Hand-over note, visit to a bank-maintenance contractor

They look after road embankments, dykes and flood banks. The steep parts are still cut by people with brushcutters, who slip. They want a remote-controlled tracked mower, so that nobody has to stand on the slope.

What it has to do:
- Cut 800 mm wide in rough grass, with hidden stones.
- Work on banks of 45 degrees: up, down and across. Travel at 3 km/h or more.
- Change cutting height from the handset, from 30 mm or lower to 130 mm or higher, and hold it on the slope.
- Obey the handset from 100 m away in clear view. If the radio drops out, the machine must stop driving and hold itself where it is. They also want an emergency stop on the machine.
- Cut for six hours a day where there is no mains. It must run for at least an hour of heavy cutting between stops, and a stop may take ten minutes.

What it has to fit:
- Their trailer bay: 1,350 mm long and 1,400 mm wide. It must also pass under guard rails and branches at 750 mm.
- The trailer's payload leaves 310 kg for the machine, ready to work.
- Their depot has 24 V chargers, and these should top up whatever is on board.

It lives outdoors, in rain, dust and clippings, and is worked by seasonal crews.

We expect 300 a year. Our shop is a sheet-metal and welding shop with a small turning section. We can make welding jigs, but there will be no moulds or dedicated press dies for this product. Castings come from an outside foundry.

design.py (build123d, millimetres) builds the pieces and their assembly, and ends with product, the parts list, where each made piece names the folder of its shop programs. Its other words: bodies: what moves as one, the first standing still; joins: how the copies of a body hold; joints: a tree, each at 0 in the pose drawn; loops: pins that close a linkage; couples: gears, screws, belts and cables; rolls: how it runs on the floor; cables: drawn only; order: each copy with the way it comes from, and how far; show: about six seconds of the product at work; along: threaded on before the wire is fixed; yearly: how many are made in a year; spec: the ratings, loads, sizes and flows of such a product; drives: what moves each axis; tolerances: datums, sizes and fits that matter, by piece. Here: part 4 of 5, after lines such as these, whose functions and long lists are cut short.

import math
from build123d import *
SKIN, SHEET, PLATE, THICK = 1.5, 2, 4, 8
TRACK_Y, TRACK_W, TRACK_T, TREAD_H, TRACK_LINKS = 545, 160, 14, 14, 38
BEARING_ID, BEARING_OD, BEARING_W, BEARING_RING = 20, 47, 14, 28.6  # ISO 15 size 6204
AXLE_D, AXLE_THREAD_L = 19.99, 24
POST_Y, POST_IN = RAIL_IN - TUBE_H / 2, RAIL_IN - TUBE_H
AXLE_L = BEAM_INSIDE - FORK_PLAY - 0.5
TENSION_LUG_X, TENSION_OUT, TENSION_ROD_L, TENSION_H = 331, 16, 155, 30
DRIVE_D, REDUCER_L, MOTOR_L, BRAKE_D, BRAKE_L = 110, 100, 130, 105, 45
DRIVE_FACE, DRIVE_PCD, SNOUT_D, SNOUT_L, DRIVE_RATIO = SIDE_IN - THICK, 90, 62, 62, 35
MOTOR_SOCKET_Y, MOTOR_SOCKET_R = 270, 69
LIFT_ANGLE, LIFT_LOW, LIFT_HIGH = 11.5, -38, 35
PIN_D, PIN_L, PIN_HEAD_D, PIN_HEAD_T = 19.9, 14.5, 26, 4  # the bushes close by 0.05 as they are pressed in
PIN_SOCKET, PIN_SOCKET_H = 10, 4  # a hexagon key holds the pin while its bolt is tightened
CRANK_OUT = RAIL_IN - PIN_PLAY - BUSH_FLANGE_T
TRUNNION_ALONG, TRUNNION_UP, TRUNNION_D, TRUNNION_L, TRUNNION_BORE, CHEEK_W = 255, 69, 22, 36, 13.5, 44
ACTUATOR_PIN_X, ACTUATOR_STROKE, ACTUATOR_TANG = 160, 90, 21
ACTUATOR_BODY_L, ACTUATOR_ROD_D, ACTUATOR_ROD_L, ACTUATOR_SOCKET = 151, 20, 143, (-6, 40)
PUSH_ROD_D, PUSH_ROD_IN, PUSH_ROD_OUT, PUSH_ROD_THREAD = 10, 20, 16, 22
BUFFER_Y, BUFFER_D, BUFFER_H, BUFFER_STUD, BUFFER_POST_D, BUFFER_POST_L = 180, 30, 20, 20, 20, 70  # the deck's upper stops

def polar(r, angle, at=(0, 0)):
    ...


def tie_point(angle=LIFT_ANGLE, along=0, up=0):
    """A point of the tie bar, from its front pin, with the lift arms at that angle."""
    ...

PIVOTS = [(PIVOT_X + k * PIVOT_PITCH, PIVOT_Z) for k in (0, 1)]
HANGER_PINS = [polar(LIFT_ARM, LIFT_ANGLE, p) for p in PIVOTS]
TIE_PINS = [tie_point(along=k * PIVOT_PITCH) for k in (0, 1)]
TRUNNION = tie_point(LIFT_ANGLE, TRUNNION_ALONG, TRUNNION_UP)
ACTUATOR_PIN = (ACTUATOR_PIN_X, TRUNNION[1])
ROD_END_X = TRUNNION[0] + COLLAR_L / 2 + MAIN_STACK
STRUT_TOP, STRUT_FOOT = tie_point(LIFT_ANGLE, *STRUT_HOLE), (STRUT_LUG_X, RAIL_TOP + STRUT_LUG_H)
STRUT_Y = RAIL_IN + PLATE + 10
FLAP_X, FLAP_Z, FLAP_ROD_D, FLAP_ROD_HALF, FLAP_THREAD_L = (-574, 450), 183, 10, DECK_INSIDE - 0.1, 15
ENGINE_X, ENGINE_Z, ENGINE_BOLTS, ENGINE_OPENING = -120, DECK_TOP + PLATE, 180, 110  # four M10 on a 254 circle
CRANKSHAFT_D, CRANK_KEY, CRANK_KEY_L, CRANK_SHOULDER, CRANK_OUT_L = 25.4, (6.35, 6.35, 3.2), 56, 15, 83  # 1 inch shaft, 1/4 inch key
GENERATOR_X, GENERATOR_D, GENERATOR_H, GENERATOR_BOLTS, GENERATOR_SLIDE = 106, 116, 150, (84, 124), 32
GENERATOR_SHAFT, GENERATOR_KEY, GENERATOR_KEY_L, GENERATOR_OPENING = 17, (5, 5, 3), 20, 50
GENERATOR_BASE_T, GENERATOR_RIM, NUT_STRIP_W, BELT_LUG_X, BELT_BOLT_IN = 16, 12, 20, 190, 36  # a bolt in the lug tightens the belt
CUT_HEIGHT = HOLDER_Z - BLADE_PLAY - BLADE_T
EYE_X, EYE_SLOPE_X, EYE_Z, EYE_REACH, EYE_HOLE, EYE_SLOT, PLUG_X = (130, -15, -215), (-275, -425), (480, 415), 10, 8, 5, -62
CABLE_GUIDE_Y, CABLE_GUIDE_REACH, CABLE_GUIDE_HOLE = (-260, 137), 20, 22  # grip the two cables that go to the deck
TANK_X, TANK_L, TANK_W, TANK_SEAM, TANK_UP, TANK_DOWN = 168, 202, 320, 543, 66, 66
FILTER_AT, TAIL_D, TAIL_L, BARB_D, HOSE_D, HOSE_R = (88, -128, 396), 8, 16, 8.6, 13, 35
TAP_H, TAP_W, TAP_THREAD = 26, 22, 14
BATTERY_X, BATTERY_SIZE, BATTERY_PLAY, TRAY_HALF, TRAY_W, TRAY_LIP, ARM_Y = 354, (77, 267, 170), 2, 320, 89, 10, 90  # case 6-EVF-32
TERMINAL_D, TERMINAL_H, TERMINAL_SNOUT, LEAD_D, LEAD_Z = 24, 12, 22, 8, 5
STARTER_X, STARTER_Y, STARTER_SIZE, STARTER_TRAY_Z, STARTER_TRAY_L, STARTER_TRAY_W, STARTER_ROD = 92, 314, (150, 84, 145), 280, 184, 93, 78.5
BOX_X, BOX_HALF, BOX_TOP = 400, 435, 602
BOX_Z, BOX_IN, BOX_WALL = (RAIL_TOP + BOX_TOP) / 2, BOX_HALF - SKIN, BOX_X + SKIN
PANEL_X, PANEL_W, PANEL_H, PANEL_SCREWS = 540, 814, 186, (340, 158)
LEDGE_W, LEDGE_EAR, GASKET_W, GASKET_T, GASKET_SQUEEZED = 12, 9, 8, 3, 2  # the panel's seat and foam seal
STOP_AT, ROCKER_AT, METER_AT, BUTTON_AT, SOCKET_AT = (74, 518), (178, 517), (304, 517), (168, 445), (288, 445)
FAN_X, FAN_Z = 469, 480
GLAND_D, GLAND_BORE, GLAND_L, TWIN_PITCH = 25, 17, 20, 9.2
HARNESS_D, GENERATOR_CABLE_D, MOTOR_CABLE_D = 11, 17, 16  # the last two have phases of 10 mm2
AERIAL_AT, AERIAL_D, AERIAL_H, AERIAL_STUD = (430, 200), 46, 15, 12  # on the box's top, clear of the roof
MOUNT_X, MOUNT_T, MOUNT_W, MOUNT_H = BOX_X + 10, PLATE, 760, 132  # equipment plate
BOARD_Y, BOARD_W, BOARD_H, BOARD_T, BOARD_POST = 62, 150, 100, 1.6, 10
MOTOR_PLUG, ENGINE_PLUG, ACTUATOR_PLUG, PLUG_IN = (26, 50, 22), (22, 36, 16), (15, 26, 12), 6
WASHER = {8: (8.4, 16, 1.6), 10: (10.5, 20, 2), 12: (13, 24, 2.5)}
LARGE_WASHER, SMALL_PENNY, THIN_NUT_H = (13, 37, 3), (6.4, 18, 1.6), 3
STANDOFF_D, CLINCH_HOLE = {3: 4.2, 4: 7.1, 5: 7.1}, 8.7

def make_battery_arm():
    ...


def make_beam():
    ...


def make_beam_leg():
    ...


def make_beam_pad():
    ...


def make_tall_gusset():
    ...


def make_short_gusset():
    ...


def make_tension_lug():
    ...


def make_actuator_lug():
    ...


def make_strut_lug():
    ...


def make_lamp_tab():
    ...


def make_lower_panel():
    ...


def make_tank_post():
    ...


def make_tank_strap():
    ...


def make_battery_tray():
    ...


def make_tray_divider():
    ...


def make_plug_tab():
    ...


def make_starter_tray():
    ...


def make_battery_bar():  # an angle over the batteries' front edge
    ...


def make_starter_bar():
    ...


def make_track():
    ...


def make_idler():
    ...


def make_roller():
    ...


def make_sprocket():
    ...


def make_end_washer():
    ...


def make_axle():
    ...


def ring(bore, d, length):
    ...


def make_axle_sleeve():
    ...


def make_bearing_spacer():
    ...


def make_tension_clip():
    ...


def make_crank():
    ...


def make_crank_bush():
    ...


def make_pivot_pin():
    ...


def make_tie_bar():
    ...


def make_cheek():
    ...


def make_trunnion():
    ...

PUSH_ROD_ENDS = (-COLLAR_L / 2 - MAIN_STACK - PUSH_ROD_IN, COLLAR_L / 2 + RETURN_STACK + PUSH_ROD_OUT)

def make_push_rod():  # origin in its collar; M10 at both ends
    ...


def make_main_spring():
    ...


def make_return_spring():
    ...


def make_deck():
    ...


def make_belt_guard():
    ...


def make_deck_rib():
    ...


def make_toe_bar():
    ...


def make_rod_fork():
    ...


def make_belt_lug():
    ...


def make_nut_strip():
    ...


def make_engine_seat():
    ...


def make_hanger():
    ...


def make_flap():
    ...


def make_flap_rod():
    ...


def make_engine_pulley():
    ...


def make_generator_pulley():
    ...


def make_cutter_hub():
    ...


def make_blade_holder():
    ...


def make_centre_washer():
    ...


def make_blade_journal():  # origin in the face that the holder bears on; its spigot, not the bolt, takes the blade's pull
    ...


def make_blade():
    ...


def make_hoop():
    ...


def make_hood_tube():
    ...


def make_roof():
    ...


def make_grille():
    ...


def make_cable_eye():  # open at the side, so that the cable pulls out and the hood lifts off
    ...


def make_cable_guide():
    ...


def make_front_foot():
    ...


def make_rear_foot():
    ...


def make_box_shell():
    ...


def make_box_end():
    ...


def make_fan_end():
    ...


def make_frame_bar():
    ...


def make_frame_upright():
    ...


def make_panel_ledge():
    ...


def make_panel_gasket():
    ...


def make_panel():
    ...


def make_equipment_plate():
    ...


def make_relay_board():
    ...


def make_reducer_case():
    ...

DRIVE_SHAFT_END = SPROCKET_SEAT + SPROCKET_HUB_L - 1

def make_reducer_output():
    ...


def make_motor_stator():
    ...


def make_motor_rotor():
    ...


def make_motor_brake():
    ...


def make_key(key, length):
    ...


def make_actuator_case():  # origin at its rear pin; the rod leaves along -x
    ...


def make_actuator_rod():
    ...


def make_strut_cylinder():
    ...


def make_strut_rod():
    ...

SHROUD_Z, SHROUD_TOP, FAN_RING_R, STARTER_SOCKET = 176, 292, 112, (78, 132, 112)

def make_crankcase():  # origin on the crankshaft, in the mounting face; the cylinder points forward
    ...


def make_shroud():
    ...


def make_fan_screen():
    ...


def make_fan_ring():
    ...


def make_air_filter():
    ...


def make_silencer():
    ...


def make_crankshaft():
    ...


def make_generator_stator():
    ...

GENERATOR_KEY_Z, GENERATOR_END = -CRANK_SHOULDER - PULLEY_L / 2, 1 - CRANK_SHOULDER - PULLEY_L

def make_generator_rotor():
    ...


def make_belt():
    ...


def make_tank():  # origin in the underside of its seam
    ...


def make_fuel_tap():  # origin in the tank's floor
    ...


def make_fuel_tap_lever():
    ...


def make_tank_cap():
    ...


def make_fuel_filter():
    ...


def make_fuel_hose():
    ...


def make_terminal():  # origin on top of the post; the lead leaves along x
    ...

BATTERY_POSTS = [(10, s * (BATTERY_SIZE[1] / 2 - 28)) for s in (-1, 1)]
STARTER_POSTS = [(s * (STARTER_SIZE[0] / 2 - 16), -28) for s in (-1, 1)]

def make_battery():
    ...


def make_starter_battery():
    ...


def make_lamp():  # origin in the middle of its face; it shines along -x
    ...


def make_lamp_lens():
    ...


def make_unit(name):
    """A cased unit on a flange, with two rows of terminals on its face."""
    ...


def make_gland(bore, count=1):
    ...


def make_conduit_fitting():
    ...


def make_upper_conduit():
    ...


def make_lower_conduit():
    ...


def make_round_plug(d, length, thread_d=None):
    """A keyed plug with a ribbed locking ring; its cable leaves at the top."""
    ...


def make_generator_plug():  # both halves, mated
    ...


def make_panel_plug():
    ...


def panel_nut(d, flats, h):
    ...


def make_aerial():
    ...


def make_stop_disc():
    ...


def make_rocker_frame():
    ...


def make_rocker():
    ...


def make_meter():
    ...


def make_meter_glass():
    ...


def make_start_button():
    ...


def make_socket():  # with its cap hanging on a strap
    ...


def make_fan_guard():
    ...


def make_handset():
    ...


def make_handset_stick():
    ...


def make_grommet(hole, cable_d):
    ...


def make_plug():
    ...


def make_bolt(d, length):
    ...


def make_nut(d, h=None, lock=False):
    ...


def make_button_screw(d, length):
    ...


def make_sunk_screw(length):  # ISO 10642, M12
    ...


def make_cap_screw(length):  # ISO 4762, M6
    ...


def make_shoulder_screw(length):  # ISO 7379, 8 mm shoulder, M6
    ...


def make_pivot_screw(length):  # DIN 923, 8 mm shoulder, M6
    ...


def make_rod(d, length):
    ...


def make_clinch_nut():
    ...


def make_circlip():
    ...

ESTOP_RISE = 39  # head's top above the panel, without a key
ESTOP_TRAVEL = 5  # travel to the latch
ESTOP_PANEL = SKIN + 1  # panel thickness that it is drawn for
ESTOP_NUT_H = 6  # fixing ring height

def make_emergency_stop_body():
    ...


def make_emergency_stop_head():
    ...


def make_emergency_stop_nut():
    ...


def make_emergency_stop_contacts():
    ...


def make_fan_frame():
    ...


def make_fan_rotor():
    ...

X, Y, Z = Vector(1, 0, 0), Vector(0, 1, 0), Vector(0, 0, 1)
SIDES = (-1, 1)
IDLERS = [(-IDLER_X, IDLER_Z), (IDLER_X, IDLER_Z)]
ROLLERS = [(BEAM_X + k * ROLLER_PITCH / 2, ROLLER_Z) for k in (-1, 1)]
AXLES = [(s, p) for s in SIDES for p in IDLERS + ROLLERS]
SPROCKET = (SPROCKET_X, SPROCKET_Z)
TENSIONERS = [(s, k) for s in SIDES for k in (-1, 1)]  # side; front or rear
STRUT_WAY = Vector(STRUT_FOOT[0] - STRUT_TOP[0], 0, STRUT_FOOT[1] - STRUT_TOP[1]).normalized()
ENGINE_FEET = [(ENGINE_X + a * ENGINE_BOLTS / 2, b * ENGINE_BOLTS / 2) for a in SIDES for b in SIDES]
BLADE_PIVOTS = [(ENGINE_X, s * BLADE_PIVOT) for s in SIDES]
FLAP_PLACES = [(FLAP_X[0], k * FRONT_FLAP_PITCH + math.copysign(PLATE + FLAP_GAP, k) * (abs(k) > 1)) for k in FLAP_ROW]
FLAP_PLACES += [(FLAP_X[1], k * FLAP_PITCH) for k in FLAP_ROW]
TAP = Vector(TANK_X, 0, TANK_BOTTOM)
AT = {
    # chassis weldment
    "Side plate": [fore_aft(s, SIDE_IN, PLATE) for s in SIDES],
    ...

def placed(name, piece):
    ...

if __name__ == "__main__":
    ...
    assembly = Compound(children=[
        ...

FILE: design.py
        *placed("Track beam", make_beam()),  # Track beam
        *placed("Beam leg", make_beam_leg()),  # Beam leg
        *placed("Beam pad", make_beam_pad()),  # Beam pad
        *placed("Tall gusset", make_tall_gusset()),  # Tall gusset
        *placed("Short gusset", make_short_gusset()),  # Short gusset
        *placed("Tension lug", make_tension_lug()),  # Tension lug
        *placed("Actuator lug", make_actuator_lug()),  # Actuator lug
        *placed("Strut lug", make_strut_lug()),  # Strut lug
        *placed("Lamp tab", make_lamp_tab()),  # Lamp tab
        *placed("Lower panel", make_lower_panel()),  # Lower panel
        *placed("Lower panel clinch nut", make_clinch_nut()),  # Lower panel clinch nut
        *placed("Lower panel bolt, thread lock", make_bolt(6, 12)),  # Lower panel bolt, thread lock
        *placed("Cable guide", make_cable_guide()),  # Cable guide
        *placed("Generator grommet", make_grommet(CABLE_GUIDE_HOLE, GENERATOR_CABLE_D)),  # Generator grommet
        *placed("Guide grommet", make_grommet(CABLE_GUIDE_HOLE, HARNESS_D)),  # Guide grommet
        *placed("Tank post", make_tank_post()),  # Tank post
        *placed("Tank strap", make_tank_strap()),  # Tank strap
        *placed("Battery arm", make_battery_arm()),  # Battery arm
        *placed("Battery tray", make_battery_tray()),  # Battery tray
        *placed("Tray divider", make_tray_divider()),  # Tray divider
        *placed("Plug tab", make_plug_tab()),  # Plug tab
        *placed("Tray clinch nut", make_clinch_nut()),  # Tray clinch nut
        *placed("Starter tray", make_starter_tray()),  # Starter tray
        *placed("Track", make_track()),  # Track
        *placed("Idler", make_idler()),  # Idler
        *placed("Roller", make_roller()),  # Roller
        *placed("Axle", make_axle()),  # Axle
        *placed("Bearing inner ring, sealed 2RS", ring(BEARING_ID, BEARING_RING, BEARING_W)),  # Bearing inner ring, sealed 2RS
        *placed("Bearing outer ring, sealed 2RS", ring(BEARING_RING + 0.6, BEARING_OD, BEARING_W)),  # Bearing outer ring, sealed 2RS
        *placed("Bearing spacer", make_bearing_spacer()),  # Bearing spacer
        *placed("Circlip", make_circlip()),  # Circlip
        *placed("Axle sleeve", make_axle_sleeve()),  # Axle sleeve
        *placed("Inner axle washer", ring(*WASHER[12])),  # Inner axle washer
        *placed("Inner axle bolt, thread lock", make_bolt(12, 25)),  # Inner axle bolt, thread lock
        *placed("Roller washer", ring(*LARGE_WASHER)),  # Roller washer
        *placed("Idler washer", ring(*WASHER[12])),  # Idler washer
        *placed("Outer axle bolt, thread lock", make_bolt(12, 25)),  # Outer axle bolt, thread lock
        *placed("Tension clip", make_tension_clip()),  # Tension clip
        *placed("Tension rod", make_rod(10, TENSION_ROD_L)),  # Tension rod
        *placed("Tension lock nut", make_nut(10)),  # Tension lock nut
        *placed("Tension nut", make_nut(10)),  # Tension nut
        *placed("Reducer case", make_reducer_case()),  # Reducer case
        *placed("Track motor stator", make_motor_stator()),  # Track motor stator
        *placed("Track motor rotor", make_motor_rotor()),  # Track motor rotor
        *placed("Track motor brake", make_motor_brake()),  # Track motor brake
        *placed("Motor plug", make_round_plug(*MOTOR_PLUG)),  # Motor plug
        *placed("Reducer output", make_reducer_output()),  # Reducer output
        *placed("Reducer bolt, thread lock", make_bolt(10, 30)),  # Reducer bolt, thread lock
        *placed("Sprocket", make_sprocket()),  # Sprocket
        *placed("End washer", make_end_washer()),  # End washer
        *placed("End bolt, thread lock", make_bolt(8, 25)),  # End bolt, thread lock
        *placed("Crank", make_crank()),  # Crank
        *placed("Crank bush", make_crank_bush()),  # Crank bush
        *placed("Crank pin", make_pivot_pin()),  # Crank pin
        *placed("Crank bolt, thread lock", make_button_screw(10, 50)),  # Crank bolt, thread lock
        *placed("Tie pin", make_pivot_pin()),  # Tie pin
        *placed("Tie washer", ring(*WASHER[10])),  # Tie washer
        *placed("Tie bolt, thread lock", make_button_screw(10, 20)),  # Tie bolt, thread lock
        *placed("Hanger pin", make_pivot_pin()),  # Hanger pin
        *placed("Hanger bolt, thread lock", make_bolt(10, 20)),  # Hanger bolt, thread lock

        *placed("Tie bar", make_tie_bar()),  # Tie bar
        *placed("Cheek", make_cheek()),  # Cheek
        *placed("Trunnion", make_trunnion()),  # Trunnion
        *placed("Lift actuator", make_actuator_case()),  # Lift actuator
        *placed("Lift actuator rod", make_actuator_rod()),  # Lift actuator rod
        *placed("Actuator plug", make_round_plug(*ACTUATOR_PLUG)),  # Actuator plug
        *placed("Actuator screw", make_shoulder_screw(30)),  # Actuator screw
        *placed("Actuator nut", make_nut(6, lock=True)),  # Actuator nut
        *placed("Push rod, thread lock", make_push_rod()),  # Push rod, thread lock
        *placed("Spring seat", ring(*WASHER[10])),  # Spring seat
        *placed("Main spring", make_main_spring()),  # Main spring
        *placed("Return spring", make_return_spring()),  # Return spring
        *placed("Push rod nut", make_nut(10, lock=True)),  # Push rod nut
        *placed("Gas spring cylinder", make_strut_cylinder()),  # Gas spring cylinder
        *placed("Gas spring rod", make_strut_rod()),  # Gas spring rod
        *placed("Strut screw, thread lock", make_pivot_screw(20)),  # Strut screw, thread lock
        *placed("Strut nut", make_nut(6, THIN_NUT_H)),  # Strut nut
        *placed("Deck", make_deck()),  # Deck
        *placed("Deck rib", make_deck_rib()),  # Deck rib
        *placed("Engine seat", make_engine_seat()),  # Engine seat
        *placed("Toe bar", make_toe_bar()),  # Toe bar
        *placed("Rod fork", make_rod_fork()),  # Rod fork
        *placed("Belt lug", make_belt_lug()),  # Belt lug
        *placed("Hanger", make_hanger()),  # Hanger
        *placed("Flap", make_flap()),  # Flap
        *placed("Flap rod", make_flap_rod()),  # Flap rod
        *placed("Flap rod washer", ring(*SMALL_PENNY)),  # Flap rod washer
        *placed("Flap rod bolt, thread lock", make_bolt(6, 16)),  # Flap rod bolt, thread lock
        *placed("Engine crankcase", make_crankcase()),  # Engine crankcase
        *placed("Engine shroud", make_shroud()),  # Engine shroud
        *placed("Engine fan screen", make_fan_screen()),  # Engine fan screen
        *placed("Engine air filter", make_air_filter()),  # Engine air filter
        *placed("Engine silencer", make_silencer()),  # Engine silencer
        *placed("Engine crankshaft", make_crankshaft()),  # Engine crankshaft
        *placed("Engine fan ring", make_fan_ring()),  # Engine fan ring
        *placed("Engine plug", make_round_plug(*ENGINE_PLUG)),  # Engine plug
        *placed("Engine bolt, thread lock", make_bolt(10, 25)),  # Engine bolt, thread lock
        *placed("Generator stator", make_generator_stator()),  # Generator stator
        *placed("Generator rotor", make_generator_rotor()),  # Generator rotor
        *placed("Generator washer", ring(*WASHER[8])),  # Generator washer
        *placed("Generator bolt, thread lock", make_bolt(8, 35)),  # Generator bolt, thread lock
        *placed("Nut strip", make_nut_strip()),  # Nut strip
        *placed("Belt tension bolt, thread lock", make_bolt(8, 55)),  # Belt tension bolt, thread lock
        *placed("Generator plug", make_generator_plug()),  # Generator plug
        *placed("Plug screw, nylon patch", make_button_screw(5, 10)),  # Plug screw, nylon patch
        *placed("Generator key", make_key(GENERATOR_KEY, GENERATOR_KEY_L)),  # Generator key
        *placed("Crankshaft key", make_key(CRANK_KEY, CRANK_KEY_L)),  # Crankshaft key
        *placed("Engine pulley", make_engine_pulley()),  # Engine pulley
        *placed("Generator pulley", make_generator_pulley()),  # Generator pulley
        *placed("V-belt", make_belt()),  # V-belt
        *placed("Deck clinch nut", make_clinch_nut()),  # Deck clinch nut
        *placed("Belt guard", make_belt_guard()),  # Belt guard
        *placed("Guard bolt, thread lock", make_cap_screw(10)),  # Guard bolt, thread lock
        *placed("Cutter hub", make_cutter_hub()),  # Cutter hub
        *placed("Blade holder", make_blade_holder()),  # Blade holder
        *placed("Holder bolt, thread lock", make_bolt(10, 20)),  # Holder bolt, thread lock
        *placed("Centre washer", make_centre_washer()),  # Centre washer
        *placed("Centre bolt, thread lock", make_bolt(12, 40)),  # Centre bolt, thread lock
        *placed("Blade", make_blade()),  # Blade
        *placed("Blade journal", make_blade_journal()),  # Blade journal
        *placed("Blade bolt", make_sunk_screw(35)),  # Blade bolt
        *placed("Blade nut", make_nut(12, lock=True)),  # Blade nut
        *placed("Hoop", make_hoop()),  # Hoop
        *placed("Hood tube", make_hood_tube()),  # Hood tube
        *placed("Roof", make_roof()),  # Roof
        *placed("Grille", make_grille()),  # Grille
        *placed("Front foot", make_front_foot()),  # Front foot
        *placed("Rear foot", make_rear_foot()),  # Rear foot
        *placed("Cable eye", make_cable_eye()),  # Cable eye
        *placed("Grommet", make_grommet(EYE_HOLE, 5.2)),  # Grommet
        *placed("Front hood bolt", make_bolt(8, 20)),  # Front hood bolt
        *placed("Rear hood bolt", make_bolt(8, 45)),  # Rear hood bolt
        *placed("Hood nut", make_nut(8, lock=True)),  # Hood nut
        *placed("Lamp", make_lamp()),  # Lamp
        *placed("Lamp lens", make_lamp_lens()),  # Lamp lens
        *placed("Lamp bolt", make_bolt(8, 20)),  # Lamp bolt
        *placed("Lamp nut", make_nut(8, lock=True)),  # Lamp nut
        *placed("Lamp plug", make_plug()),  # Lamp plug
        *placed("Fuel tank", make_tank()),  # Fuel tank
        *placed("Tank cap", make_tank_cap()),  # Tank cap
        *placed("Tank bolt, thread lock", make_bolt(6, 12)),  # Tank bolt, thread lock
        *placed("Fuel tap", make_fuel_tap()),  # Fuel tap
        *placed("Fuel tap lever", make_fuel_tap_lever()),  # Fuel tap lever
        *placed("Fuel filter", make_fuel_filter()),  # Fuel filter
        *placed("Fuel hose", make_fuel_hose()),  # Fuel hose
        *placed("Hose clip", ring(HOSE_D, HOSE_D + 1.6, 7)),  # Hose clip
        *placed("Battery", make_battery()),  # Battery
        *placed("Battery bar", make_battery_bar()),  # Battery bar
        *placed("Starter battery", make_starter_battery()),  # Starter battery
        *placed("Starter bar", make_starter_bar()),  # Starter bar
        *placed("Battery rod", make_rod(6, 200)),  # Battery rod
        *placed("Starter rod", make_rod(6, 170)),  # Starter rod
        *placed("Battery rod nut", make_nut(6, lock=True)),  # Battery rod nut
        *placed("Minus terminal", make_terminal()),  # Minus terminal
        *placed("Plus terminal", make_terminal()),  # Plus terminal
        *placed("Terminal fuse", make_terminal()),  # Terminal fuse
        *placed("Box shell", make_box_shell()),  # Box shell
        *placed("Fan end", make_fan_end()),  # Fan end
        *placed("Box end", make_box_end()),  # Box end
        *placed("Frame bar", make_frame_bar()),  # Frame bar
        *placed("Frame upright", make_frame_upright()),  # Frame upright
        *placed("Panel ledge", make_panel_ledge()),  # Panel ledge
        *placed("Panel standoff", ring(4, STANDOFF_D[4], PLATE + GASKET_SQUEEZED)),  # Panel standoff
        *placed("Panel gasket", make_panel_gasket()),  # Panel gasket
        *placed("Panel plug", make_panel_plug()),  # Panel plug
        *placed("Box clinch nut", make_clinch_nut()),  # Box clinch nut
        *placed("Box bolt, thread lock", make_cap_screw(10)),  # Box bolt, thread lock
        *placed("Plate standoff", ring(5, STANDOFF_D[5], MOUNT_X - BOX_X)),  # Plate standoff
        *placed("Equipment plate", make_equipment_plate()),  # Equipment plate
        *placed("Plate screw, nylon patch", make_button_screw(5, 10)),  # Plate screw, nylon patch
        *placed("Motor driver", make_unit("Motor driver")),  # Motor driver
        *placed("Charge regulator", make_unit("Charge regulator")),  # Charge regulator
        *placed("Regulator fuse", make_unit("Regulator fuse")),  # Regulator fuse
        *placed("Contactor", make_unit("Contactor")),  # Contactor
        *placed("Breaker", make_unit("Breaker")),  # Breaker
        *placed("Receiver", make_unit("Receiver")),  # Receiver
        *placed("Starter charger", make_unit("Starter charger")),  # Starter charger
        *placed("Unit screw, nylon patch", make_button_screw(4, 8)),  # Unit screw, nylon patch
        *placed("Board standoff", ring(3, STANDOFF_D[3], BOARD_POST)),  # Board standoff
        *placed("Relay board", make_relay_board()),  # Relay board
        *placed("Board screw, nylon patch", make_button_screw(3, 6)),  # Board screw, nylon patch
        *placed("Conduit fitting", make_conduit_fitting()),  # Conduit fitting
        *placed("Upper conduit", make_upper_conduit()),  # Upper conduit
        *placed("Lower conduit", make_lower_conduit()),  # Lower conduit
        *placed("Generator gland", make_gland(GENERATOR_CABLE_D)),  # Generator gland
        *placed("Twin gland", make_gland(LEAD_D, 2)),  # Twin gland
        *placed("Cable gland", make_gland(HARNESS_D)),  # Cable gland
        *placed("Gland lock nut", panel_nut(GLAND_D, 30, 6)),  # Gland lock nut
        *placed("Aerial", make_aerial()),  # Aerial
        *placed("Aerial nut", panel_nut(AERIAL_STUD, 17, 5)),  # Aerial nut
        *placed("Fan frame", make_fan_frame()),  # Fan frame
        *placed("Fan rotor", make_fan_rotor()),  # Fan rotor
        *placed("Fan guard", make_fan_guard()),  # Fan guard
        *placed("Fan screw", make_button_screw(4, 16)),  # Fan screw
        *placed("Fan nut", make_nut(4, lock=True)),  # Fan nut
        *placed("Control panel", make_panel()),  # Control panel
        *placed("Panel screw, nylon patch", make_button_screw(4, 8)),  # Panel screw, nylon patch
        *placed("Stop disc", make_stop_disc()),  # Stop disc
        *placed("Emergency stop button body", make_emergency_stop_body()),  # Emergency stop button body
        *placed("Emergency stop button head", make_emergency_stop_head()),  # Emergency stop button head
        *placed("Emergency stop button nut", make_emergency_stop_nut()),  # Emergency stop button nut
        *placed("Emergency stop button contacts", make_emergency_stop_contacts()),  # Emergency stop button contacts
        *placed("Power switch", make_rocker_frame()),  # Power switch
        *placed("Power switch rocker", make_rocker()),  # Power switch rocker
        *placed("Voltmeter", make_meter()),  # Voltmeter
        *placed("Voltmeter window", make_meter_glass()),  # Voltmeter window
        *placed("Start button", make_start_button()),  # Start button
        *placed("Start button nut", panel_nut(22, 26, 4)),  # Start button nut
        *placed("Charging socket", make_socket()),  # Charging socket
        *placed("Charging socket nut", panel_nut(28, 34, 6)),  # Charging socket nut
        *placed("Handset", make_handset()),  # Handset
        *placed("Handset stick", make_handset_stick()),  # Handset stick
    ])

# ================================================================ the product
BLACK, ZINC = "#16171a paint", "zinc steel"
S235, DC01, TURNING = "mild steel S235", "steel DC01", "free-cutting steel 11SMnPb30"
LEFT, RIGHT = 0, 1


def copies(*names):
    return [f"{name}-{k + 1}" for name in names for k in range(len(AT[name]))]


def share(index, parts, *names):
    """That one of so many equal shares of each name's copies: a side, an axle, a row."""
    return [copy for name in names for n in [len(AT[name]) // parts] for copy in copies(name)[index * n:(index + 1) * n]]


def made(material, finish, *names):
    return {name: {"folder": name.lower().replace(" ", "_"), "material": material, "finish": finish} for name in names}


def bought(what, finish, material, grams, *threads):
    return {"bought": what, "finish": finish, "material": material, "grams": grams, **({"threads": list(threads)} if threads else {})}


def thread(d, start, end, male=False, pitch=None):
    return {"male": male, "d": d, "pitch": pitch or {4: 0.7, 5: 0.8, 6: 1, 8: 1.25, 10: 1.5, 12: 1.75}[d], "from": list(start), "to": list(end)}


def plug_thread(plug, start=(0, 0, 0), way=Z, male=False):
    return thread(plug[2], start, Vector(start) + way * PLUG_IN, male, 1)


def standard(code, *names):
    return {name: {"bought": code} for name in names}


GEARMOTOR = f"brushless DC motor 24 V 1200 W 3000 rpm with planetary reducer {DRIVE_RATIO}:1, splined shaft, Hall encoder and spring brake 12 N m"
ACTUATOR = f"electric linear actuator 24 V, 1500 N, 8 mm/s, stroke {ACTUATOR_STROKE}, self-locking, with limit switches and potentiometer"
PETROL = ("vertical-shaft petrol engine (four-stroke motor) 452 cc, governed at 2150 rpm for 6.3 kW, 2300 rpm at most without load (12 kW at 3600), shaft 25.4 mm, "
    "balance shaft, 12 V starter, control feed fused at 10 A, automatic choke, fuel pump")
ALTERNATOR = "permanent-magnet generator 28 V 2 kW, three phases"
GAS_SPRING = "gas spring 18/8, stroke 100, 150 N, with eyes"
FAN = "axial fan 92 x 92 x 25, 24 V, 87 m3/h"
STOP = "mushroom emergency stop button for a 22 mm hole, turn to release, two NC contacts"
ROCKER = "lit rocker switch 33 x 25, 2-pole, 24 V 16 A"
METER = "panel voltmeter and charge gauge 24 V, snap-in"
LAMP = "round LED work lamp 24 V 18 W on a foot"
HANDSET = "radio handset 2.4 GHz, 7 channels"
TANK = "pressed steel fuel tank 5.5 l with weighted pick-up hose and vented non-spill cap"
BUFFER = "rubber buffer 30 x 20 with one M8 x 20 stud, 55 Shore A"
FUEL_TAP = "fuel shut-off tap M14 x 1 with strainer and sealing ring, 8 mm tail"
LUG_SCREW = thread(6, (0, 0, 0), (0, 0, -7), True)

PIECES = {
    **made(S235, BLACK, "Side plate", "Side rib", "Motor pad", "Rail", "Rear rail", "Rail stub", "Front tube", "Mid tube", "Box tube", "Post", "Tube cap",
        "Front lug", "Track beam", "Beam leg", "Beam pad", "Tall gusset", "Short gusset", "Tension lug", "Actuator lug", "Strut lug", "Lamp tab",
        "Tank post", "Tank strap", "Buffer post", "Cable guide", "Battery arm", "Crank", "Tie bar", "Cheek", "Deck", "Deck rib", "Engine seat",
        "Toe bar", "Rod fork", "Belt lug", "Hanger", "Hoop", "Hood tube", "Front foot", "Rear foot", "Starter bar", "Frame bar", "Frame upright",
        "Panel ledge", "Tension clip", "Cable eye", "Tray divider", "Plug tab", "Pivot sleeve", "Foot sleeve", "Tube bulkhead"),
    **made(DC01, BLACK, "Lower panel", "Belt guard", "Battery bar", "Battery tray", "Starter tray", "Flap", "Roof", "Grille", "Box shell", "Fan end",
        "Box end", "Control panel"),
    **made(S235, ZINC, "End washer", "Flap rod", "Equipment plate", "Axle sleeve", "Bearing spacer", "Nut strip"),
    **made(TURNING, ZINC, "Trunnion"),
    "Push rod, thread lock": {"folder": "push_rod", "material": TURNING, "finish": ZINC},
    **made("steel C45", ZINC, "Axle", "Engine pulley", "Generator pulley", "Cutter hub", "Centre washer"),
    **{name: {"folder": "pivot_pin", "material": TURNING, "finish": ZINC} for name in ("Crank pin", "Tie pin", "Hanger pin")},
    **made("cast iron", BLACK, "Idler", "Roller"),
    **made("ductile iron", BLACK, "Sprocket"),
    **made("phosphor bronze", "bronze", "Crank bush"),
    **made("spring steel", ZINC, "Main spring", "Return spring"),
    **made("structural steel S355", BLACK, "Blade holder"),
    **made("alloy steel 42CrMo4", "black paint", "Blade"),
    **made("alloy steel 42CrMo4", "blackened steel", "Blade journal"),
    **made("FR4", "green", "Relay board"),
    "Track": bought("rubber track 160 x 65 x 38 links, steel cord", "#2c3036 rubber", "rubber NR", 12500),
    **standard("BEARING 6204", "Bearing inner ring, sealed 2RS", "Bearing outer ring, sealed 2RS"),
    "Circlip": {**bought("bore circlip DIN 472 47 x 1.75, groove 49.5 x 1.85", "blackened spring steel", "spring steel", 6.5), "flexible": True},
    **standard("ISO7089 M12", "Inner axle washer", "Idler washer"),
    **standard("ISO7089 M10", "Tie washer", "Spring seat"),
    **standard("ISO7089 M8", "Generator washer"),
    "Roller washer": bought("large or penny washer ISO7093 M12, 37 x 3, zinc steel", ZINC, "steel", 22),
    "Flap rod washer": bought("large or penny washer ISO7093 M6, 18 x 1.6, zinc steel", ZINC, "steel", 2.8),
    **standard("ISO4017 M12x25", "Inner axle bolt, thread lock"),
    "Outer axle bolt, thread lock": {"bought": "ISO4017 M12x25", "finish": "blackened steel"},
    **standard("ISO10642 M12x35", "Blade bolt"),
    **standard("ISO4017 M12x40", "Centre bolt, thread lock"),
    **standard("ISO4017 M10x20", "Hanger bolt, thread lock", "Holder bolt, thread lock"),
    **standard("ISO4017 M10x25", "Engine bolt, thread lock"),
    **standard("ISO4017 M10x30", "Reducer bolt, thread lock"),
    "Crank bolt, thread lock": {"bought": "ISO7380 M10x50", "finish": ZINC},
    "Tie bolt, thread lock": {"bought": "ISO7380 M10x20", "finish": ZINC},
    **standard("ISO4017 M8x20", "Lamp bolt", "Front hood bolt"),
    **standard("ISO4017 M8x25", "End bolt, thread lock"),
    **standard("ISO4017 M8x35", "Generator bolt, thread lock"),
    **standard("ISO4017 M8x45", "Rear hood bolt"),
    **standard("ISO4017 M8x55", "Belt tension bolt, thread lock"),
    "Flap rod bolt, thread lock": {"bought": "ISO4017 M6x16", "finish": "blackened steel"},
    **standard("ISO4017 M6x12", "Tank bolt, thread lock"),
    "Lower panel bolt, thread lock": {"bought": "ISO4017 M6x12", "finish": "blackened steel"},
    **standard("ISO4762 M6x10", "Box bolt, thread lock", "Guard bolt, thread lock"),
    **standard("ISO7380 M5x10", "Plate screw, nylon patch", "Plug screw, nylon patch"),
    "Panel screw, nylon patch": {"bought": "ISO7380 M4x8", "finish": "blackened steel"},
    **standard("ISO7380 M4x8", "Unit screw, nylon patch"),
    **standard("ISO7380 M4x16", "Fan screw"),
    **standard("ISO7380 M3x6", "Board screw, nylon patch"),
    **standard("ISO7040 M12", "Blade nut"),
    **standard("ISO7040 M10", "Push rod nut"),
    **standard("ISO7040 M8", "Lamp nut", "Hood nut"),
    **standard("ISO7040 M6", "Actuator nut", "Battery rod nut"),
    **standard("ISO4032 M10", "Tension nut", "Tension lock nut"),
    **standard("ISO4035 M6", "Strut nut"),
    **standard("ISO10511 M4", "Fan nut"),
    "Tension rod": {"bought": f"ROD M10x{TENSION_ROD_L}", "finish": "blackened steel"},
    **standard("ROD M6x200", "Battery rod"),
    **standard("ROD M6x170", "Starter rod"),
    **standard("CLINCH M6", "Box clinch nut", "Tray clinch nut", "Deck clinch nut", "Lower panel clinch nut"),
    **standard("STANDOFF M5x10", "Plate standoff"),
    **standard("STANDOFF M4x6", "Panel standoff"),
    **standard("STANDOFF M3x10", "Board standoff"),
    "Actuator screw": bought("socket shoulder screw to ISO 7379, shoulder 8 x 30, thread M6, class 12.9", "blackened steel", "steel", 19,
        thread(6, (0, 0, -30), (0, 0, -41), True)),
    "Strut screw, thread lock": bought("slotted shoulder screw 8 x 20, M6, DIN 923", ZINC, "steel", 13, thread(6, (0, 0, -20), (0, 0, -29), True)),
    "Deck buffer": bought(BUFFER, "black rubber", "rubber NR", 15),
    "Deck buffer stud, thread lock": bought(BUFFER, ZINC, "steel", 18, thread(8, (0, 0, BUFFER_H), (0, 0, BUFFER_H + BUFFER_STUD), True)),
    "Generator key": bought("parallel key DIN6885 A 5 x 5 x 20, steel C45", "steel", "steel C45", 4),
    "Crankshaft key": bought("parallel key 1/4 inch square x 56, round ends", "steel", "steel C45", 17),
    "Reducer case": bought(GEARMOTOR, "aluminium", "aluminium", 2600,
        *[thread(10, (*p, 0), (*p, -20)) for k in range(4) for p in [polar(DRIVE_PCD / 2, 45 + 90 * k)]]),
    "Reducer output": bought(GEARMOTOR, "steel", "steel", 2000, thread(8, (0, 0, DRIVE_SHAFT_END), (0, 0, DRIVE_SHAFT_END - 22))),
    "Track motor stator": bought(GEARMOTOR, "aluminium", "aluminium", 3000,
        plug_thread(MOTOR_PLUG, (MOTOR_SOCKET_R, 0, MOTOR_SOCKET_Y - DRIVE_FACE), Z, True)),
    "Track motor rotor": bought(GEARMOTOR, "steel", "steel", 1500),
    "Track motor brake": bought(GEARMOTOR, "black paint", "steel", 1500),
    "Lift actuator": bought(ACTUATOR, "#d9dce0 paint", "aluminium", 850, plug_thread(ACTUATOR_PLUG, (ACTUATOR_SOCKET[0], 0, ACTUATOR_SOCKET[1]), X, True)),
    "Lift actuator rod": bought(ACTUATOR, "stainless steel", "stainless steel", 150, thread(10, (0, 0, 0), (0, 0, -PUSH_ROD_IN - 3))),
    "Gas spring cylinder": bought(GAS_SPRING, "black paint", "steel", 130),
    "Gas spring rod": bought(GAS_SPRING, "chrome", "steel", 75),
    "Engine crankcase": bought(PETROL, "#45474b paint", "aluminium", 14500, plug_thread(ENGINE_PLUG, STARTER_SOCKET, X, True),
        *[thread(10, (x - ENGINE_X, y, 0), (x - ENGINE_X, y, 24)) for x, y in ENGINE_FEET]),
    "Engine crankshaft": bought(PETROL, "steel", "steel", 9000, thread(12, (0, 0, -CRANK_OUT_L), (0, 0, 34 - CRANK_OUT_L))),
    "Engine shroud": bought(PETROL, "black plastic", "PP", 1100),
    "Engine fan screen": bought(PETROL, "black plastic", "PA6", 200),
    "Engine fan ring": bought(PETROL, "#d8402a plastic", "PA6", 30),
    "Engine air filter": bought(PETROL, "black plastic", "PP", 700),
    "Engine silencer": bought(PETROL, "blackened steel", "steel", 2000),
    "Generator stator": bought(ALTERNATOR, "black paint", "aluminium", 3700,
        thread(8, (GENERATOR_D / 2, 0, GENERATOR_BASE_T / 2), (GENERATOR_D / 2 - BELT_BOLT_IN, 0, GENERATOR_BASE_T / 2))),
    "Generator rotor": bought(ALTERNATOR, "steel", "steel", 2300, thread(8, (0, 0, GENERATOR_END), (0, 0, GENERATOR_END + 20))),
    "V-belt": bought("cogged V-belt AX31, section 13 x 8, datum length 820", "black rubber", "rubber CR", 88),
    "Fuel tank": bought(TANK, "#e01e2d paint", "steel", 1400, thread(TAP_THREAD, (0, 0, -TANK_DOWN), (0, 0, 12 - TANK_DOWN), False, 1)),
    "Fuel tap": bought(FUEL_TAP, "zinc", "zinc alloy", 55, thread(TAP_THREAD, (0, 0, 0), (0, 0, 10), True, 1)),
    "Fuel tap lever": bought(FUEL_TAP, "zinc", "zinc alloy", 8),
    "Tank cap": bought(TANK, "black plastic", "PA6", 60),
    "Fuel filter": bought("in-line fuel filter, 8 mm tails", "#cfe0dc plastic", "PA6", 20),
    "Fuel hose": bought("fuel hose 8 x 13, NBR", "black rubber", "rubber NBR", 22),
    "Hose clip": bought("spring band hose clip 13 mm", ZINC, "spring steel", 2),
    "Battery": bought("sealed lead-acid traction battery 12 V 32 Ah at the 3 hour rate, 6-EVF-32, 267 x 77 x 170", "#1d5560 plastic", "ABS", 9800,
        *[thread(6, (*p, BATTERY_SIZE[2] + 8), (*p, BATTERY_SIZE[2])) for p in BATTERY_POSTS]),
    "Starter battery": bought("sealed lead-acid starter battery 12 V 12 Ah", "#1d5560 plastic", "ABS", 3800,
        *[thread(6, (*p, STARTER_SIZE[2] + 8), (*p, STARTER_SIZE[2])) for p in STARTER_POSTS]),
    "Minus terminal": bought("battery terminal for 16 mm2: cable lug, M6 screw, spring washer, black cover", "black plastic", "copper", 22, LUG_SCREW),
    "Plus terminal": bought("battery terminal for 16 mm2: cable lug, M6 screw, spring washer, red cover", "red plastic", "copper", 22, LUG_SCREW),
    "Terminal fuse": bought("battery terminal fuse 150 A 58 V with cable lug, M6 screw, red cover", "red plastic", "copper", 40, LUG_SCREW),
    "Lamp": bought(LAMP, "black paint", "aluminium", 330),
    "Lamp lens": bought(LAMP, "clear", "PC", 20),
    "Grommet": bought("slit rubber grommet, hole 8, cable 5, sheet 2", "black rubber", "rubber EPDM", 0.3),
    **{name: bought(f"slit rubber grommet, hole {CABLE_GUIDE_HOLE}, gripping a cable of {d}, sheet 2", "black rubber", "rubber EPDM", 2)
        for name, d in (("Generator grommet", GENERATOR_CABLE_D), ("Guide grommet", HARNESS_D))},
    "Motor plug": bought("sealed keyed cable plug, 3 poles of 60 A (120 A peak) and 7 signal poles", "black plastic", "PA6", 70, plug_thread(MOTOR_PLUG)),
    "Generator plug": bought("sealed keyed wire-to-wire connector, 3 poles of 80 A, with a fixing ear", "#f2701d plastic", "PA6", 110),
    "Engine plug": bought("sealed keyed cable plug, 4 poles of 10 A", "black plastic", "PA6", 18, plug_thread(ENGINE_PLUG)),
    "Actuator plug": bought("sealed keyed cable plug M12, 5 poles of 4 A", "nickel", "brass", 16, plug_thread(ACTUATOR_PLUG)),
    "Panel plug": bought("keyed wire-to-wire connector, 12 poles of 20 A, in a self-adhesive clip", "grey plastic", "PA6", 35),
    "Panel gasket": bought("self-adhesive closed-cell EPDM foam seal 8 x 3", "black rubber", "foam", 7),
    **{name: bought("slit corrugated conduit, bore 17, cut to length", "black plastic", "PA6", 9) for name in ("Upper conduit", "Lower conduit")},
    "Lamp plug": bought("two-pole wire-to-wire connector, keyed, 10 A", "white plastic", "PA6", 6),
    "Motor driver": bought("two-channel brushless motor driver 24 V, 2 x 60 A, 120 A peak, with brake outputs and a regeneration limit set to 28.8 V",
        "aluminium", "aluminium", 1100),
    "Charge regulator": bought("three-phase rectifier and charge regulator 28 V 75 A", "aluminium", "aluminium", 500),
    "Regulator fuse": bought("bolt-down fuse 100 A 58 V in a covered holder", "black plastic", "PA6", 45),
    "Contactor": bought("DC contactor 24 V 200 A, coil with diode", "black plastic", "PA6", 380),
    "Breaker": bought("DC circuit breaker 125 A with fused taps of 15 A and 20 A", "black plastic", "PA6", 200),
    "Receiver": bought("radio receiver 2.4 GHz, 7 channels, 5 V, fail-safe, with aerial lead", "black plastic", "ABS", 20),
    "Starter charger": bought("24-to-12 V charger for a lead-acid battery, 2 A, common minus, starts at 26.5 V", "black paint", "aluminium", 120),
    "Aerial": bought("dome aerial 2.4 GHz, sealed stud mount", "black plastic", "ASA", 35, thread(AERIAL_STUD, (0, 0, 0), (0, 0, -12), True, 1)),
    "Aerial nut": bought("panel nut M12 x 1", "chrome", "brass", 5, thread(AERIAL_STUD, (0, 0, 0), (0, 0, 5), False, 1)),
    **{name: bought(f"cable gland M25 x 1.5, nylon, for {what}", "black plastic", "PA6", 14, thread(GLAND_D, (0, 0, 0), (0, 0, -10), True, 1.5))
       for name, what in (("Conduit fitting", "corrugated conduit"), ("Twin gland", "two cables of 8"), ("Cable gland", "a cable of 11"),
           ("Generator gland", "a cable of 17"))},
    "Gland lock nut": bought("lock nut M25 x 1.5, nylon", "black plastic", "PA6", 3, thread(GLAND_D, (0, 0, 0), (0, 0, 6), False, 1.5)),
    "Fan frame": bought(FAN, "black plastic", "pbt, glass-filled", 50),
    "Fan rotor": bought(FAN, "black plastic", "pbt, glass-filled", 34),
    "Fan guard": bought("wire finger guard for a 92 mm fan", "chrome", "steel", 22),
    "Stop disc": bought("yellow legend disc 64 mm for a 22 mm stop button", "#f2d21b plastic", "ABS", 3),
    "Emergency stop button body": bought(STOP, "#f2d21b plastic", "pa6", 14, thread(22, (0, 0, -13), (0, 0, -0.5), True, 1.5)),
    "Emergency stop button head": bought(STOP, "red plastic", "pa6", 14),
    "Emergency stop button nut": bought(STOP, "grey plastic", "pa6", 4, thread(22, (0, 0, -ESTOP_PANEL - ESTOP_NUT_H), (0, 0, -ESTOP_PANEL), False, 1.5)),
    "Emergency stop button contacts": bought(STOP, "grey plastic", "pa6", 28),
    "Power switch": bought(ROCKER, "black plastic", "PA6", 14),
    "Power switch rocker": bought(ROCKER, "red plastic", "PC", 3),
    "Voltmeter": bought(METER, "black plastic", "ABS", 25),
    "Voltmeter window": bought(METER, "#c9cdc6 plastic", "PC", 2),
    "Start button": bought("metal push button 22 mm, 24 V 5 A, momentary", "chrome", "stainless steel", 45, thread(22, (0, 0, 0), (0, 0, -14), True, 1)),
    "Start button nut": bought("panel nut M22 x 1", "chrome", "brass", 6, thread(22, (0, 0, 0), (0, 0, 4), False, 1)),
    "Charging socket": bought("charging socket 24 V 20 A, 28 mm, with cap", "black plastic", "PA6", 55, thread(28, (0, 0, 0), (0, 0, -20), True, 1.5)),
    "Charging socket nut": bought("panel nut M28 x 1.5, nylon", "black plastic", "PA6", 4, thread(28, (0, 0, 0), (0, 0, 6), False, 1.5)),
    "Handset": bought(HANDSET, "white plastic", "ABS", 520),
    "Handset stick": bought(HANDSET, "#8a8d94 plastic", "ABS", 10),
}

# The threads that the shop cuts
for name, cut in {
    "Axle": [thread(12, (0, 0, k * AXLE_L / 2), (0, 0, k * (AXLE_L / 2 - AXLE_THREAD_L))) for k in (-1, 1)],
    **{pin: [thread(10, (0, 0, -PIN_L), (0, 0, PIN_HEAD_T - PIN_SOCKET_H))] for pin in ("Crank pin", "Tie pin", "Hanger pin")},
    "Flap rod": [thread(6, (0, 0, k * FLAP_ROD_HALF), (0, 0, k * (FLAP_ROD_HALF - FLAP_THREAD_L))) for k in (-1, 1)],
    "Push rod, thread lock": [thread(10, (0, 0, end), (0, 0, end - math.copysign(PUSH_ROD_THREAD, end)), True) for end in PUSH_ROD_ENDS],
    "Buffer post": [thread(8, (0, 0, 0), (0, 0, -BUFFER_STUD - 3))],
}.items():
    PIECES[name]["threads"] = cut

BODIES, JOINTS, LOOPS, COUPLES, JOINS = {"frame": []}, [], [], [], []
ACROSS = [0, -1, 0]  # positive: the deck rises, the mower runs forward


def joint(name, kind, on, members, point, axis, **more):
    BODIES[name] = members
    JOINTS.append({"name": name, "type": kind, "on": on, "moves": name, "at": list(point), "axis": list(axis), **more})


def join(how, first, *others):
    JOINS.extend([first, other, how] for other in others)


def extension(angle):
    """How far the actuator's rod is out, from where it stands, with the lift arms at that angle."""
    return math.dist(ACTUATOR_PIN, tie_point(angle, TRUNNION_ALONG, TRUNNION_UP)) - math.dist(ACTUATOR_PIN, TRUNNION)


STROKE = [math.ceil(extension(LIFT_LOW)), math.floor(extension(LIFT_HIGH))]
SWING = [LIFT_LOW - LIFT_ANGLE, LIFT_HIGH - LIFT_ANGLE]
SIDE_NAMES = {LEFT: "left", RIGHT: "right"}
WHEEL_NAMES = ("front idler", "rear idler", "front roller", "rear roller")

for i, side in SIDE_NAMES.items():
    s, n = SIDES[i], i + 1
    spot = lambda p, y: (p[0], s * y, p[1])
    track = f"{side} track"
    joint(track, "hinge", "frame", share(i, 2, "Sprocket", "Reducer output") + [f"End washer-{n}", f"End bolt, thread lock-{n}"],
        spot(SPROCKET, TRACK_Y), ACROSS)
    joint(f"{side} motor rotor", "hinge", "frame", [f"Track motor rotor-{n}"], spot(SPROCKET, DRIVE_FACE - REDUCER_L), ACROSS)
    COUPLES.append({"follows": f"{side} motor rotor", "drive": track, "ratio": DRIVE_RATIO,
        "between": [f"Track motor rotor-{n}", f"Reducer output-{n}"], "unit": True})
    for k, (name, centre, copy) in enumerate(zip(WHEEL_NAMES, IDLERS + ROLLERS, share(i, 2, "Idler", "Roller"))):
        joint(f"{side} {name}", "hinge", "frame", [copy] + share(4 * i + k, 8, "Bearing outer ring, sealed 2RS", "Circlip"), spot(centre, TRACK_Y), ACROSS)
        join("press", copy, *share(4 * i + k, 8, "Bearing outer ring, sealed 2RS"))
        COUPLES.append({"follows": f"{side} {name}", "drive": track, "between": [copy, f"Sprocket-{n}"], "belt": f"Track-{n}"})

    front, rear, tie = f"{side} front crank", f"{side} rear crank", f"{side} tie bar"
    for k, name in enumerate((front, rear)):
        joint(name, "hinge", "frame", share(2 * i + k, 4, "Crank", "Crank bush"), spot(PIVOTS[k], CRANK_OUT), ACROSS, range=SWING)
        join("press", *share(2 * i + k, 4, "Crank", "Crank bush"))
        if i or k:
            LOOPS.append({"between": ["deck", name], "at": spot(HANGER_PINS[k], CRANK_OUT), "axis": ACROSS})
    joint(tie, "hinge", front, share(i, 2, "Tie bar", "Cheek", "Tie pin", "Tie washer",
        "Tie bolt, thread lock") + [f"Strut screw, thread lock-{2 * i + 1}", f"Strut nut-{2 * i + 1}"], spot(TIE_PINS[0], CRANK_OUT), ACROSS,
        range=[-SWING[1], -SWING[0]])
    LOOPS.append({"between": [tie, rear], "at": spot(TIE_PINS[1], CRANK_OUT), "axis": ACROSS})
    joint(f"{side} actuator", "hinge", "frame", share(i, 2, "Lift actuator", "Actuator plug"), spot(ACTUATOR_PIN, POST_Y), ACROSS, range=[-1, 5])
    joint(f"{side} lift", "slide", f"{side} actuator", share(i, 2, "Lift actuator rod", "Push rod, thread lock", "Spring seat", "Main spring",
        "Return spring", "Push rod nut", "Trunnion"), spot((ROD_END_X, TRUNNION[1]), POST_Y), [-1, 0, 0], range=STROKE)
    LOOPS.append({"between": [f"{side} lift", tie], "at": spot(TRUNNION, POST_Y), "axis": ACROSS})
    joint(f"{side} strut rod", "hinge", "frame", [f"Gas spring rod-{n}"], spot(STRUT_FOOT, STRUT_Y), ACROSS, range=[-2, 5])
    joint(f"{side} strut", "slide", f"{side} strut rod", [f"Gas spring cylinder-{n}"], spot(STRUT_TOP, STRUT_Y), tuple(-STRUT_WAY), range=[-63, 28])
    LOOPS.append({"between": [f"{side} strut", tie], "at": spot(STRUT_TOP, STRUT_Y), "axis": ACROSS})

    # MIG welds of the chassis, the tie bar, the deck, the box and the hood
    join("weld", f"Side plate-{n}", "Front tube-1", *share(i, 2, "Rail", "Rear rail", "Motor pad", "Front lug", "Track beam", "Tall gusset", "Short gusset",
        "Side rib"))
    join("weld", f"Track beam-{n}", *share(i, 2, "Beam leg", "Beam pad", "Tension lug", "Tall gusset", "Short gusset"))
    join("weld", f"Rail-{n}", "Front tube-1", f"Tube bulkhead-{2 * i + 1}", *share(i, 2, "Post", "Strut lug", "Motor pad", "Pivot sleeve", "Side rib"))
    join("weld", f"Post-{n}", "Mid tube-1", f"Tube cap-{n}", f"Tube bulkhead-{2 * i + 2}", *share(i, 2, "Actuator lug"))
    join("weld", f"Rear rail-{n}", f"Rail stub-{n}", f"Motor pad-{n}", *copies("Box tube"))
    join("weld", f"Rail stub-{n}", f"Tube cap-{n + 2}", f"Foot sleeve-{n}")
    join("weld", "Front tube-1", f"Lamp tab-{n}")
    join("weld", "Mid tube-1", f"Cable guide-{n}", f"Buffer post-{n}")
    join("weld", f"Tank post-{n}", "Mid tube-1", f"Tank strap-{n}")
    join("weld", f"Battery arm-{n}", "Mid tube-1", "Box tube-1", "Battery tray-1")
    join("weld", f"Tie bar-{n}", *share(i, 2, "Cheek"))
    join("weld", f"Hoop-{n}", f"Front foot-{n}", f"Rear foot-{n}", *share(i, 2, "Cable eye"), *copies("Hood tube", "Roof", "Grille"))
    join("weld", f"Frame upright-{n}", *copies("Frame bar"))
    join("weld", f"Frame bar-{n}", "Box shell-1")
    join("weld", f"Rod fork-{n}", "Deck-1", "Toe bar-1", "Deck rib-1")
    join("snap", f"Upper conduit-{n}", f"Conduit fitting-{2 * i + 1}")
    join("snap", f"Lower conduit-{n}", f"Conduit fitting-{2 * i + 2}")

join("weld", "Mid tube-1", "Starter tray-1")
join("weld", "Battery tray-1", "Tray divider-1", "Plug tab-1")
for k, copy in enumerate(("Battery tray-1", "Starter tray-1")):
    join("press", copy, *share(k, 2, "Tray clinch nut"))
join("weld", "Deck-1", *copies("Deck rib", "Engine seat", "Hanger", "Toe bar", "Belt lug"))
join("press", "Deck-1", *copies("Deck clinch nut"))
join("press", "Lower panel-1", *copies("Lower panel clinch nut"))
join("weld", "Box shell-1", "Fan end-1", "Box end-1")
join("weld", "Panel ledge-1", *copies("Frame bar", "Frame upright"))
join("press", "Panel ledge-1", *copies("Panel standoff"))
join("glue", "Panel ledge-1", "Panel gasket-1")
join("glue", "Control panel-1", "Panel plug-1")
join("press", "Box shell-1", *copies("Box clinch nut", "Plate standoff"))
join("press", "Equipment plate-1", *copies("Board standoff"))
join("snap", "Control panel-1", "Power switch-1", "Voltmeter-1")
join("press", "Fuel hose-1", "Fuel tap-1", "Fuel filter-1")
join("clamp", "Fuel hose-1", *copies("Hose clip"))
join("rests", "Handset-1", "Box shell-1")

ENGINE_CASE = ("Engine crankcase", "Engine shroud", "Engine fan screen", "Engine fan ring", "Engine air filter", "Engine silencer")
CUTTER = ("Crankshaft key", "Engine pulley", "Cutter hub", "Blade holder", "Holder bolt, thread lock", "Centre washer", "Centre bolt, thread lock",
    "Blade journal", "Blade bolt", "Blade nut")
joint("deck", "hinge", "left front crank", copies("Deck", "Deck rib", "Engine seat", "Toe bar", "Rod fork", "Belt lug", "Hanger", "Hanger pin",
    "Hanger bolt, thread lock", "Flap rod", "Flap rod washer", "Flap rod bolt, thread lock", *ENGINE_CASE, "Engine plug", "Engine bolt, thread lock",
    "Generator stator", "Generator washer", "Generator bolt, thread lock", "Nut strip", "Belt tension bolt, thread lock", "V-belt", "Deck clinch nut",
    "Belt guard", "Guard bolt, thread lock"),
      (HANGER_PINS[0][0], -CRANK_OUT, HANGER_PINS[0][1]), ACROSS, range=[-SWING[1], -SWING[0]])
joint("cutter", "hinge", "deck", copies("Engine crankshaft", *CUTTER), (ENGINE_X, 0, ENGINE_Z), [0, 0, -1])
for k, (x, y) in enumerate(BLADE_PIVOTS):  # the blades fly out as the cutter turns; each pair is matched by weight
    joint(f"blade {k + 1}", "hinge", "cutter", [f"Blade-{k + 1}"], (x, y, CUT_HEIGHT), [0, 0, -1], holds_by="load")
joint("generator", "hinge", "deck", copies("Generator rotor", "Generator key", "Generator pulley") + ["End washer-3", "End bolt, thread lock-3"],
    (GENERATOR_X, 0, ENGINE_Z), [0, 0, -1])
COUPLES.append({"follows": "generator", "drive": "cutter", "between": ["Generator pulley-1", "Engine pulley-1"], "belt": "V-belt-1"})

for k, (x, y) in enumerate(FLAP_PLACES):
    joint(f"flap {k + 1}", "hinge", "deck", [f"Flap-{k + 1}"], (x, y, FLAP_Z), ACROSS, slack=True)
joint("fan", "hinge", "frame", ["Fan rotor-1"], (FAN_X, -BOX_IN, FAN_Z), ACROSS)
joint("fuel tap", "hinge", "frame", ["Fuel tap lever-1"], tuple(TAP + Z * (TAP_W / 2 - TAP_H)), [0, 1, 0], range=[0, 90],
    holds_by=["Fuel tap lever-1", "Fuel tap-1"])
joint("stop button", "slide", "frame", ["Emergency stop button head-1"], (PANEL_X + ESTOP_RISE, *STOP_AT), [-1, 0, 0], range=[0, ESTOP_TRAVEL],
    holds_by=["Emergency stop button head-1", "Emergency stop button body-1"])


# ---------------------------------------------------------------- order of assembly
def put(members, way=None, travel=60):
    return {"put": members, **({"from": list(way), "travel": travel} if way else {})}


def by_way(members, *moves):
    """Put in by several straight moves, listed from its place outward."""
    return {"put": members, "path": [list(move) for move in moves]}


def each(members, way, travel=60):
    return [put([member], way, travel) for member in members]


def group(name, steps, way=None, travel=60):
    return [{"group": name, "steps": steps}, put([f"@{name}"], way, travel)]


def both(name, inward=False, travel=60):
    """The left copies, then the right ones, each from its own side or from the middle."""
    return [put(share(i, 2, name), Y * (-s if inward else s), travel) for i, s in enumerate(SIDES)]


def side_frame(i):
    out, n, bulkheads = Y * SIDES[i], i + 1, share(i, 2, "Tube bulkhead")
    return [put([f"Side plate-{n}"]), *group(f"rail {n}", [put([f"Rail-{n}"]), put(share(i, 2, "Pivot sleeve"), out), put(bulkheads[:1], X)], -out),
        *each(share(i, 2, "Motor pad", "Rear rail", "Post", "Side rib"), -out), put([f"Tube cap-{n}"], Z), put(share(i, 2, "Actuator lug"), -X),
        put(bulkheads[1:], -Z), put([f"Strut lug-{n}"], Z),
            put([f"Rail stub-{n}"], X), put([f"Tube cap-{n + 2}"], X), put([f"Foot sleeve-{n}"], Z), *each(share(i, 2, "Front lug"), out),
            *group(f"beam {n}", [put([f"Track beam-{n}"]), put([f"Beam leg-{n}"], -Z, 90), put([f"Beam pad-{n}"], Z),
                put(share(i, 2, "Tension lug"), out)], out), put(share(i, 2, "Tall gusset", "Short gusset"), (out + Z).normalized(), 230)]


def wheel_set(k):
    out, wheel_copy = Y * AXLES[k][0], share(k // 4, 2, "Idler", "Roller")[k % 4]
    inner, outer, sleeves = (share(k, 8, name) for name in ("Bearing inner ring, sealed 2RS", "Bearing outer ring, sealed 2RS", "Axle sleeve"))
    return group(f"wheel {k + 1}", [put([wheel_copy]), put([inner[0], outer[0]], out), put([f"Bearing spacer-{k + 1}"], out),
        put([inner[1], outer[1]], out), put([f"Circlip-{k + 1}"], out),
                                    put([f"Axle-{k + 1}"], out, 110), put(sleeves[:1], -out), put(sleeves[1:], out)], -Z, 180)


def crank_set(k):
    out, n, bushes = Y * SIDES[k // 2], k + 1, share(k, 4, "Crank bush")
    return group(f"crank {n}", [put([f"Crank-{n}"]), put(bushes[:2], out), put(bushes[2:], -out), put([f"Hanger pin-{n}"], out),
        put([f"Crank pin-{n}", f"Tie pin-{n}"], -out)], out)


def lift_gear(i):
    out, n, seats = Y * SIDES[i], i + 1, share(i, 2, "Spring seat")
    return group(f"lift gear {n}", [
        put([f"Tie bar-{n}"]), *each(share(i, 2, "Cheek"), Z), put([f"Trunnion-{n}"], out),
        *group(f"actuator {n}", [put([f"Lift actuator-{n}", f"Lift actuator rod-{n}"]),
            *group(f"push rod {n}", [put([f"Push rod, thread lock-{n}"]), *each([seats[1], f"Main spring-{n}", seats[0]], X, 90)], -X, 40)], X, 110),
        *each([seats[2], f"Return spring-{n}", seats[3], f"Push rod nut-{n}"], -X, 70)], Z, 120)


GEARMOTOR_PARTS = ("Reducer case", "Reducer output", "Track motor stator", "Track motor rotor", "Track motor brake")
ORDER = [
    *group("left frame", side_frame(LEFT)), *each(copies("Front tube", "Mid tube", "Box tube"), Y), *group("right frame", side_frame(RIGHT), Y),
    put(copies("Lamp tab", "Cable guide", "Battery arm", "Tank post"), Z), put(copies("Battery tray", "Tank strap"), Z), put(["Tray divider-1"], Z),
    put(copies("Starter tray", "Plug tab"), -X), put(copies("Buffer post", "Tray clinch nut"), -Z),
    *[put(share(i, 2, "Deck buffer", "Deck buffer stud, thread lock"), -Z) for i in SIDE_NAMES], put(copies("Generator grommet", "Guide grommet"), X, 10),
    *[put(share(i, 2, "Lamp", "Lamp lens"), Z) for i in SIDE_NAMES], put(copies("Lamp bolt"), -Z), put(copies("Lamp nut"), Z, 20),
    # running gear
    *[step for k in range(len(AXLES)) for step in wheel_set(k)],
    *both("Inner axle washer", True), *both("Inner axle bolt, thread lock", True), *both("Roller washer"), *both("Tension clip"),
        *both("Idler washer"), *both("Outer axle bolt, thread lock"),
    *[step for j, (s, k) in enumerate(TENSIONERS) for step in (*each([f"Tension lock nut-{j + 1}", *share(j, 4, "Tension nut")], Y * s),
        put([f"Tension rod-{j + 1}"], X * -k, 170))],
    *[by_way(share(i, 2, *GEARMOTOR_PARTS), Y * (-s * 70), Z * -8, Y * (-s * 60), Z * -260) for i, s in enumerate(SIDES)],
    *both("Reducer bolt, thread lock"), *both("Sprocket"), *both("Motor plug", travel=30),
    *[put([f"{name}-{i + 1}"], Y * s) for name in ("End washer", "End bolt, thread lock") for i, s in enumerate(SIDES)],
    *group("lower panel", [put(["Lower panel-1"]), *both("Lower panel clinch nut", True)], X, 120), *both("Lower panel bolt, thread lock"),
